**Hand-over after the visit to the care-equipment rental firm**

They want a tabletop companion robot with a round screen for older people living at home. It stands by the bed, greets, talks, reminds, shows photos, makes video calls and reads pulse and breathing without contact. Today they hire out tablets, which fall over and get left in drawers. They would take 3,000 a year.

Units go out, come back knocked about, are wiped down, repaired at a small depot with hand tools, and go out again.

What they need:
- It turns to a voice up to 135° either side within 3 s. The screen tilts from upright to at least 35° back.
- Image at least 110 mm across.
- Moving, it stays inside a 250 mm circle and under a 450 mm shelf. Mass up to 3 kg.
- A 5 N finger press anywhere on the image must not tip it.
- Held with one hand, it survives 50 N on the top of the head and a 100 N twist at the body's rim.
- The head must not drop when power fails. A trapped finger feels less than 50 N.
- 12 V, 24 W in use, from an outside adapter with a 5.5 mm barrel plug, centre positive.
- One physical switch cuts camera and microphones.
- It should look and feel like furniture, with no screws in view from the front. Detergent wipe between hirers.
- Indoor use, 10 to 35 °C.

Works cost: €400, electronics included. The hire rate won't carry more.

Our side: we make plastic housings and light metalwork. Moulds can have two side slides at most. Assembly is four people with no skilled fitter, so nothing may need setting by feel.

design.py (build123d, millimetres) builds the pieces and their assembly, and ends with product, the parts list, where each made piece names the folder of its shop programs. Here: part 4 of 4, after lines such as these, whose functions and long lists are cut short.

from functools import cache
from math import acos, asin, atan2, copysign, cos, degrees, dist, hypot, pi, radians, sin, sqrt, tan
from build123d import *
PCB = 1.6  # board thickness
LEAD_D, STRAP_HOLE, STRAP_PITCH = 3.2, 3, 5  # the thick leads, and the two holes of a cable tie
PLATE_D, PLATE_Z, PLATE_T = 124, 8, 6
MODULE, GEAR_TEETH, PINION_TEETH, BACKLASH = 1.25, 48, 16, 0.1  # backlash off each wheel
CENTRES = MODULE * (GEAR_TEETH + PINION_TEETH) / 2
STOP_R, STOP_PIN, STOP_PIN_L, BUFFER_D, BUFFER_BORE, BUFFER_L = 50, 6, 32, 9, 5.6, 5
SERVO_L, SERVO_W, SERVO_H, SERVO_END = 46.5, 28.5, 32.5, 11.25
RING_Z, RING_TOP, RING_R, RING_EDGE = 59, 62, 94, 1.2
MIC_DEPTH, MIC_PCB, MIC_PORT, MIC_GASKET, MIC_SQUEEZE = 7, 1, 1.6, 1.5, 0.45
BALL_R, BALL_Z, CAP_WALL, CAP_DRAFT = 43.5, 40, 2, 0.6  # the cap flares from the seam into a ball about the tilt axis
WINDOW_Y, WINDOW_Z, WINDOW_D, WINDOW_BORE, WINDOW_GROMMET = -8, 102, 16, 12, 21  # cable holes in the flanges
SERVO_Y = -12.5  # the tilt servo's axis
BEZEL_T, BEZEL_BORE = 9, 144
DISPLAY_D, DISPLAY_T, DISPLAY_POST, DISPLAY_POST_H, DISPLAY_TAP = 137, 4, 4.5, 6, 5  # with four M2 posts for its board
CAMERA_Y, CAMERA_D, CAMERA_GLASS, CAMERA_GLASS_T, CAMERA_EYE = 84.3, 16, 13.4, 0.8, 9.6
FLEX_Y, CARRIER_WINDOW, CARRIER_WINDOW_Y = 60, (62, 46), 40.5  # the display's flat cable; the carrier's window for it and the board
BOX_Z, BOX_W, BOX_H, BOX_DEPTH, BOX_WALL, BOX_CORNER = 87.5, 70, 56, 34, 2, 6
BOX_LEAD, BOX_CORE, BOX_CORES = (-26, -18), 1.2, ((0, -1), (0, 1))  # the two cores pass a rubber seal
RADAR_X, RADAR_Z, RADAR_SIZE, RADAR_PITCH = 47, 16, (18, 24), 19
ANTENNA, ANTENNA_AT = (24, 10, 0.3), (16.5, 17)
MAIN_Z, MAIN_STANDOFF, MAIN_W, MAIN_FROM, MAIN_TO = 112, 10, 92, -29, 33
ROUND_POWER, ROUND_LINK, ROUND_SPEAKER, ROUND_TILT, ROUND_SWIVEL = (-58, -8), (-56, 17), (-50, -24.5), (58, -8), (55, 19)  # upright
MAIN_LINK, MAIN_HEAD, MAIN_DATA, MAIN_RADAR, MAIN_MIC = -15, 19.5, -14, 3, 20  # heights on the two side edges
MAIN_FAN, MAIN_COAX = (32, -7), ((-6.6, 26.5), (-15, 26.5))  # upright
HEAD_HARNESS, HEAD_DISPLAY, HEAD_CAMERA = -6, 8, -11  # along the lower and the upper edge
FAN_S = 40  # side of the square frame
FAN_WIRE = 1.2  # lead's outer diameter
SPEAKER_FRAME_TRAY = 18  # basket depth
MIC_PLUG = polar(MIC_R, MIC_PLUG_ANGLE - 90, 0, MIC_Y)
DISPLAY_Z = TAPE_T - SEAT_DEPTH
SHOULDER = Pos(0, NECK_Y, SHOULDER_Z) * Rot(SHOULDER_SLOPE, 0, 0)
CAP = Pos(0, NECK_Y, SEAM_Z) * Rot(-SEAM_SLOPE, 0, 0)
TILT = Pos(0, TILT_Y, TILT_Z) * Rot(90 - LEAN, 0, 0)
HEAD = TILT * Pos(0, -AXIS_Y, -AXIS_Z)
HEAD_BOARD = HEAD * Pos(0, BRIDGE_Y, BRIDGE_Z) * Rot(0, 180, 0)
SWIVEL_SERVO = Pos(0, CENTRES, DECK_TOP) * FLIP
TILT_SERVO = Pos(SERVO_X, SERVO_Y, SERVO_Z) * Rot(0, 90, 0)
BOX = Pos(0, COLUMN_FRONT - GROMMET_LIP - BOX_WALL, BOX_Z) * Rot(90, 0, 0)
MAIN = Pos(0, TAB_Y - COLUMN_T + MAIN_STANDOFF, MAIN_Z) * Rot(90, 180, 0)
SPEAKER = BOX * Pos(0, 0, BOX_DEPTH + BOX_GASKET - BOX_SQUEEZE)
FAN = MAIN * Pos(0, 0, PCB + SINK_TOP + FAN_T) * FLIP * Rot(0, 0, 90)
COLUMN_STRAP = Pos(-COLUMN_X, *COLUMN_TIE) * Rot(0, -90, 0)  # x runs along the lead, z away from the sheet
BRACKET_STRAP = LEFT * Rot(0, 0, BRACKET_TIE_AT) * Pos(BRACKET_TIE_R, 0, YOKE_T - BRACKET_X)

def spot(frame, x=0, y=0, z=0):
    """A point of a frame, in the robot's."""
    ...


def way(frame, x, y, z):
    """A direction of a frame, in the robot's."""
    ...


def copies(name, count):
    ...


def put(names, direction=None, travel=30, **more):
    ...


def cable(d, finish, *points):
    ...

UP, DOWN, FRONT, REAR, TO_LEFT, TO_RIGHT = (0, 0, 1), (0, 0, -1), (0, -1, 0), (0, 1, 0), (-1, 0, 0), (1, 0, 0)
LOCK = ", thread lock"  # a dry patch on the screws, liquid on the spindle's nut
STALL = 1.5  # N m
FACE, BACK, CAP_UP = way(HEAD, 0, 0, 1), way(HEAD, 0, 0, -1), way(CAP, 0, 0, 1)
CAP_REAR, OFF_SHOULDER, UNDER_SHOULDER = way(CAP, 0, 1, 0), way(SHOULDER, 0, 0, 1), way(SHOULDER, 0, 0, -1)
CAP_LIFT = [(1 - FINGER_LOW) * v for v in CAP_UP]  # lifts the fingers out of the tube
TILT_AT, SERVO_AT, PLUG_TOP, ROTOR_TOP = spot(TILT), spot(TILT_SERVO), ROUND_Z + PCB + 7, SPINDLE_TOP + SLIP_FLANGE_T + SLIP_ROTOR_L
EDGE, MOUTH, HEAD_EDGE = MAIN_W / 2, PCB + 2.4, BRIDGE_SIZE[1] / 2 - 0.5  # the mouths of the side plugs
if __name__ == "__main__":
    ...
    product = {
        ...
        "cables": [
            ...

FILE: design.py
            cable(LEAD_D, "red rubber",  # power lead, from the slip ring; the two leads turn its rotor, and their plugs pass the grommets
                  ("body", (-2, 0, ROTOR_TOP), UP), ("body", (-4, -5, 86), UP), ("body", (-19, WINDOW_Y, WINDOW_Z), TO_LEFT), ("body", (-36, WINDOW_Y, WINDOW_Z), TO_LEFT),
                  ("body", (*ROUND_POWER, 80), DOWN), ("body", (*ROUND_POWER, PLUG_TOP), DOWN)),
            cable(LEAD_D, "grey rubber",  # data lead, from the slip ring
                  ("body", (2, 0, ROTOR_TOP), UP), ("body", (4, -4, 84), UP), ("body", (19, WINDOW_Y + 2.5, WINDOW_Z - 2), TO_RIGHT), ("body", (38, WINDOW_Y + 2.5, WINDOW_Z - 2), TO_RIGHT),
                  ("body", (58, 22, MAIN_Z + MAIN_DATA), REAR), ("body", spot(MAIN, -EDGE, MAIN_DATA, MOUTH), TO_LEFT)),
            cable(3, "black rubber",  # swivel servo lead
                  ("body", spot(SWIVEL_SERVO, SERVO_L - SERVO_END - 3, 0, -28), TO_RIGHT), ("body", (40, CENTRES, 74.5), TO_RIGHT), ("body", (51, 28, 73), (0.3, -1, -0.3)),
                  ("body", (*ROUND_SWIVEL, PLUG_TOP), DOWN)),
            cable(3, "black rubber",  # tilt servo lead
                  ("body", spot(TILT_SERVO, SERVO_L - SERVO_END - 3, 0, -28), DOWN), ("body", (-15, SERVO_Y, 134), DOWN), ("body", (15, WINDOW_Y - 2.5, WINDOW_Z + 2), TO_RIGHT),
                  ("body", (36, WINDOW_Y - 2.5, WINDOW_Z + 2), TO_RIGHT), ("body", (*ROUND_TILT, 80), DOWN), ("body", (*ROUND_TILT, PLUG_TOP), DOWN)),
            cable(LEAD_D, "white rubber",  # link lead
                  ("body", (*ROUND_LINK, PLUG_TOP), UP), ("body", (-57, 21, 82), (0, 0.5, 1)), ("body", spot(MAIN, EDGE, MAIN_LINK, MOUTH), TO_RIGHT)),
            cable(LEAD_D, "black rubber",  # head harness, first pin to last pin; it is laid in with its plugs on, and bends between the two pivots
                  ("body", spot(MAIN, EDGE, MAIN_HEAD, MOUTH), TO_LEFT), ("body", (-57, 22, 127), (0, -1, -0.5)), ("body", (-41, -3, 115), (1, -0.2, 0)), ("body", (-25.5, -4, 130), UP),
                  ("body", spot(COLUMN_STRAP, 0, 0, LEAD_D / 2 + 0.1), UP), ("body", (-27.4, -1, 160), (0, 0.3, 1)), ("body", (-25, 6.3, 180), (0.35, 0.25, 1)),
                  ("body", (-12, 8, 200), (0.6, -0.1, 1)), ("body", spot(CAP, 0, 4, BALL_Z - 20), CAP_UP), ("body", TILT_AT, way(TILT, 0.1, 1, 0.6)),
                  ("head", spot(BRACKET_STRAP, 0, 0, LEAD_D / 2 + 0.1), way(BRACKET_STRAP, 1, 0, 0)), ("head", spot(TILT, 6.5, 30, 34), way(TILT, 0, 1, 0.2)),
                  *[("head", spot(HEAD, *at), way(HEAD, *heading)) for at, heading in (  # a loop lets the face be plugged in a hand's width off
                      ((6, 14, -33), (0, 1, 0.1)), ((26, 44, -30), (1, 0, 0)), ((46, 26, -28), (0, -1, 0.1)), ((21, 9.5, -20.5), (-1, 0, 0.3)))],
                  ("head", spot(HEAD_BOARD, HEAD_HARNESS, -HEAD_EDGE, PCB + 1.5), way(HEAD, 0, 1, 0))),
            cable(0.3, "#c88a28 plastic",  # the display's flat cable; it and the camera's are latched on the bench, while the face is apart
                  ("head", spot(HEAD, -HEAD_DISPLAY, FLEX_Y, DISPLAY_Z - DISPLAY_T), BACK), ("head", spot(HEAD_BOARD, HEAD_DISPLAY, HEAD_EDGE, PCB + 1), way(HEAD, 0, -1, 0))),
            cable(0.3, "#c88a28 plastic",  # the camera's flat cable
                  ("head", spot(HEAD, 0, CAMERA_Y - 5, -BEZEL_T - 1.7), way(HEAD, 0, -1, -1)), ("head", spot(HEAD, 6, 66, -17), way(HEAD, 0.3, -1, 0)),
                  ("head", spot(HEAD_BOARD, HEAD_CAMERA, HEAD_EDGE, PCB + 1), way(HEAD, 0, -1, 0))),
            cable(3, "white rubber",  # microphone lead; its loop lets the cover stand 130 mm off while it is plugged in
                  ("body", spot(SHOULDER, *MIC_PLUG, -MIC_DEPTH - MIC_PCB - 4), UNDER_SHOULDER), ("body", (62, -24, 112), (0.3, 0.3, -1)), ("body", (68, -16, 84), DOWN),
                  ("body", (69, -3, 70), REAR), ("body", (68, 10, 84), UP), ("body", (62, 18, 116), (-0.2, 0.3, 1)), ("body", spot(MAIN, -EDGE, MAIN_MIC, MOUTH), TO_LEFT)),
            cable(2.6, "white rubber",  # radar lead
                  ("body", spot(BOX, RADAR_X + 6.5, 0, RADAR_Z - 3), REAR), ("body", spot(BOX, RADAR_X + 6.5, 8, 5), UP), ("body", (54, -30, MAIN_Z + MAIN_RADAR), REAR),
                  ("body", (55, 25, MAIN_Z + MAIN_RADAR), REAR), ("body", spot(MAIN, -EDGE, MAIN_RADAR, MOUTH), TO_LEFT)),
            *[cable(BOX_CORE, f"{colour} plastic",  # speaker lead, two cores
                    ("body", spot(SPEAKER, 3 * k, -22.5, -SPEAKER_FRAME_TRAY - 2.1), (-1, 0.1, 0) if k < 0 else (-1, 1, 0)),
                    *[("body", spot(BOX, BOX_LEAD[0], BOX_LEAD[1] + k, z), REAR) for z in (3, -4)],
                    ("body", (-39, -26, 69.5 + k), TO_LEFT), ("body", (ROUND_SPEAKER[0], ROUND_SPEAKER[1] + k, PLUG_TOP), DOWN)) for k, colour in ((-1, "red"), (1, "black"))],
            cable(1.2, "red plastic",  # fan lead
                  ("body", spot(FAN, 0, -FAN_S / 2 - 12, FAN_WIRE / 2), TO_LEFT), ("body", (-38, 51, 109), FRONT), ("body", spot(MAIN, *MAIN_FAN, PCB + 4.5), FRONT)),
            *[cable(1.1, "grey plastic",  # antenna leads
                    ("body", spot(MAIN, *socket_at, PCB + 2), (side, 0.1, 0)), ("body", (side * 44, 36, 139), (side, 0, 0)),
                    ("body", (side * 52, 24, 138), FRONT), ("body", (side * 60, -18, 124), FRONT), ("body", (side * 48, -50, 118), (-side, -0.6, 0)),
                    ("body", spot(BOX, side * (ANTENNA_AT[0] + 10), BOX_H / 2 + 0.6, ANTENNA_AT[1]), (-side, 0, 0))) for side, socket_at in zip((-1, 1), MAIN_COAX)],
        ],
        "order": [
            {"group": "face", "steps": [
                put("Bezel-1"), put("Camera rim-1", FACE), put("Camera window-1", FACE), put("Glass tape-1", FACE),
                {"group": "screen", "steps": [put("Cover glass-1"), put(["Display frame-1", "Display panel-1"], BACK)]},
                put("@screen", FACE), put("Camera module-1", BACK), put(copies("Camera screw", 2), BACK), {"group": "head board", "steps": [put("Head board-1"), put("Accelerometer-1", BACK)]}, put("@head board", BACK), put(copies("Head board screw", 4), BACK)]},
            {"group": "back", "steps": [put("Head shell-1"), put("Head carrier-1", FACE), put(copies("Head shell screw", 2), FACE)]},
            {"group": "shoulder", "steps": [
                put("Shoulder insert-1"), put("Shoulder cloth-1", OFF_SHOULDER),
                {"group": "microphones", "steps": [put("Microphone board-1"), put(copies("Microphone gasket", 4), OFF_SHOULDER)]},
                put("@microphones", UNDER_SHOULDER), put(copies("Microphone board screw", 2), UNDER_SHOULDER)]},
            {"group": "cover", "steps": [
                put("Body shell-1"), put("Body cloth-1", UP, 140), put("@shoulder", OFF_SHOULDER, 50), put("Neck tube-1", UP, 80), put(copies("Neck screw", 3), DOWN, 80),
                put("Speaker duct seal-1", path=[[0, 30, 0], [0, 0, -60]]), put("Fan duct seal-1", path=[[0, -20, 0], [0, 0, -90]])]},
            {"group": "speaker", "steps": [
                put("Speaker lid-1"), put("Speaker box-1", FRONT), put("Speaker gasket-1", FRONT),
                put(["Loudspeaker frame-1", "Loudspeaker magnet-1", "Loudspeaker cone-1", "Loudspeaker terminals-1"], FRONT, 40), put("Speaker duct-1", FRONT), put(copies("Loudspeaker screw", 4), FRONT),
                put([*copies("Speaker grommet", 4), "Speaker lead seal-1"], REAR), put(copies("Antenna", 2), UP), put("Radar module-1", FRONT), put(copies("Radar screw", 2), FRONT)]},
            {"group": "computer", "steps": [
                put("Main board-1"), put("Processor module-1", REAR), put("Thermal pad-1", REAR), put("Heat sink-1", REAR), put(copies("Heat sink screw", 4), FRONT)]},
            {"group": "bracket", "steps": [
                put("Head bracket-1"), put(copies("Bracket standoff", 2), BACK, 90), put("Spring pin-1", TO_LEFT), put("Head pulley-1", TO_RIGHT),
                put(copies("Head pulley screw" + LOCK, 3), TO_RIGHT), put("Tilt belt-1", in_place="wound"),  # laid on the open pulley
                {"group": "mandrel", "steps": [put("Friction bush-1"), put("Torsion spring-1", TO_RIGHT)]}, put("@mandrel", TO_LEFT), put("Tilt stop buffer-1", TO_LEFT, 50)]},
            {"group": "hinge", "steps": [
                put("Yoke-1"), put("@bracket", path=[[0.4, 0, 0], [100 * v for v in CAP_UP]]),  # it goes in free; the wave washers draw it to the left afterwards
                *[put([f"Tilt bearing outer ring-{k}", f"Tilt bearing inner ring-{k}"], side) for k, side in ((1, TO_LEFT), (2, TO_RIGHT))], put("Pivot-1", TO_LEFT),
                *[put(name, path=[[6, 0, 0], [0, 40, 0]]) for name in (*copies("Friction wave washer", 2)[::-1], "Shim ring-1", "Pivot circlip-1")],
                put("Pivot-2", TO_RIGHT), put("Pivot circlip-2", path=[[-6, 0, 0], [0, 40, 0]]),
                put("Tilt stop pin-1", TO_LEFT, 60)]},  # with the head right back: the slots' ends centre the buffer, and the spring's leg presses with 4 N
            {"group": "tilt servo", "steps": [put(["Tilt servo case-1", "Tilt servo output-1"]), put("Servo pulley-1", TO_RIGHT)]},
            {"group": "mast", "steps": [
                put("Column-1"), put(copies("Column clinch nut", 4)[:2], path=[[10, 0, 0], [0, 40, 0]]), put(copies("Column clinch nut", 4)[2:], path=[[-10, 0, 0], [0, 40, 0]]),
                put(copies("Speaker standoff", 4), REAR, 70), put(copies("Main board standoff", 4), FRONT, 70), put("Cable grommet-1", TO_LEFT), put("Cable grommet-2", TO_RIGHT),
                put("@hinge", CAP_UP, 60), put(copies("Yoke screw" + LOCK, 4)[:2], TO_LEFT), put(copies("Yoke screw" + LOCK, 4)[2:], TO_RIGHT),
                put("@tilt servo", REAR, 60),  # the belt swings out of the column's open back, takes the pulley, and swings in with it
                put(copies("Tilt servo screw" + LOCK, 4), TO_LEFT),  # tightened while a weight of 3 kg hangs on the servo: 15 N in each run of the belt
                put(f"Servo pulley screw{LOCK}-1", TO_RIGHT), put(["Column cable tie-1", "Bracket cable tie-1"], in_place="tied"),
                put("@speaker", FRONT), put(copies("Speaker box washer", 4), FRONT, 50), put(copies("Speaker box screw" + LOCK, 4), FRONT, 50),
                put("@computer", REAR), put(copies("Main board screw", 4), REAR),
                put(["Fan frame-1", "Fan rotor-1", "Fan leads-1"], REAR), put("Fan duct-1", REAR), put(copies("Fan screw" + LOCK, 4), REAR)]},
            {"group": "deck", "steps": [
                put("Chassis-1"), put(copies("Column insert", 4), UP), put(["Swivel bearing outer ring-1", "Swivel bearing inner ring-1"], DOWN),
                put("Bearing spacer-1", UP), put("Preload washer-1", UP), put(["Swivel bearing outer ring-2", "Swivel bearing inner ring-2"], UP),
                put("Motion board-1", UP, 80), put(copies("Motion board screw", 6), UP), put(["Swivel servo case-1", "Swivel servo output-1"], UP, 80),
                put(copies("Swivel servo screw" + LOCK, 4), DOWN), put("Pinion-1", DOWN), put(f"Pinion screw{LOCK}-1", DOWN)]},
            {"group": "bowl", "steps": [
                put("Bowl-1"), put("Home magnet-1", UP), {"group": "ports", "steps": [put("Port board-1"), put("Privacy switch-1", UP)]},
                put("@ports", path=[[0, -5.5, 0], [0, 0, 50]]), put(copies("Port board screw", 2), UP, 50)]},
            put("Base plate-1"), put(copies("Ballast plate", 2), DOWN), put(copies("Ballast screw" + LOCK, 4), UP), put("Swivel stop pin-1", UP), put("Stop buffer-1", UP), put("Spindle-1", UP), put(copies("Spindle screw" + LOCK, 3), UP, 50),
            put("Fixed gear-1", UP, 50), put(copies("Gear screw" + LOCK, 3), UP, 50),
            put("@deck", UP, 50), put(f"Spindle nut{LOCK}-1", UP, 70), put(["Slip ring stator-1", "Slip ring rotor-1"], UP, 70), put("Light ring-1", UP, 70), put("@mast", UP, 80),
            put(copies("Column screw" + LOCK, 4), UP, 100),  # with a bit of 300 mm, past the yoke
            put(copies("Base cable tie", 2), in_place="tied"), put("@cover", UP, 230), put(copies("Shell screw", 4), DOWN, 120),
            put("Front neck cap-1", path=[CAP_LIFT, [70 * v for v in way(CAP, 0, -0.8, 0.6)]]), put(copies("Front cap screw", 2), CAP_REAR, 80),
            put("Rear neck cap-1", path=[CAP_LIFT, [60 * v for v in CAP_REAR]]), put(copies("Rear cap screw", 2), CAP_REAR, 50),
            put("@back", FACE, 70), put(copies("Carrier washer", 2), FACE), put(copies("Carrier screw" + LOCK, 2), FACE),
            put("@face", FACE), put(copies("Bezel screw", 4), BACK, 40), put("@bowl", DOWN, 70), put(copies("Bowl screw", 4), DOWN), put("Foot ring-1", DOWN),
        ],
        "show": [
            {"light": True, "seconds": 0.4}, {"move": {"swivel": -70, "tilt": 18}, "seconds": 1.2}, {"move": {"swivel": 85, "tilt": 5}, "seconds": 2},
            {"move": {"swivel": 0, "tilt": 10}, "seconds": 1.2}, {"move": {"tilt": -14}, "seconds": 0.6}, {"move": {"tilt": 0}, "seconds": 0.6},
        ],
        "spec": {
            "size": [189, 189, 389], "grams": 2800,
            "volts": 12, "watts": 24,
            # A hand pushes with 50 N on the brow, and twists with 100 N at the rim. The swivel's teeth pass what the servo holds at stall, and the stop pin takes the whole
            "loads": [{"joint": "tilt", "newton_metres": 6.8}, {"joint": "swivel", "newton_metres": STALL * GEAR_TEETH / PINION_TEETH},
                      {"on": "Swivel stop pin-1", "newtons": 100 * RING_R / STOP_R, "way": [1, 0, 0], "at": [0, -STOP_R, PLATE_Z + STOP_PIN_L - BUFFER_L / 2]}],
        },
    }
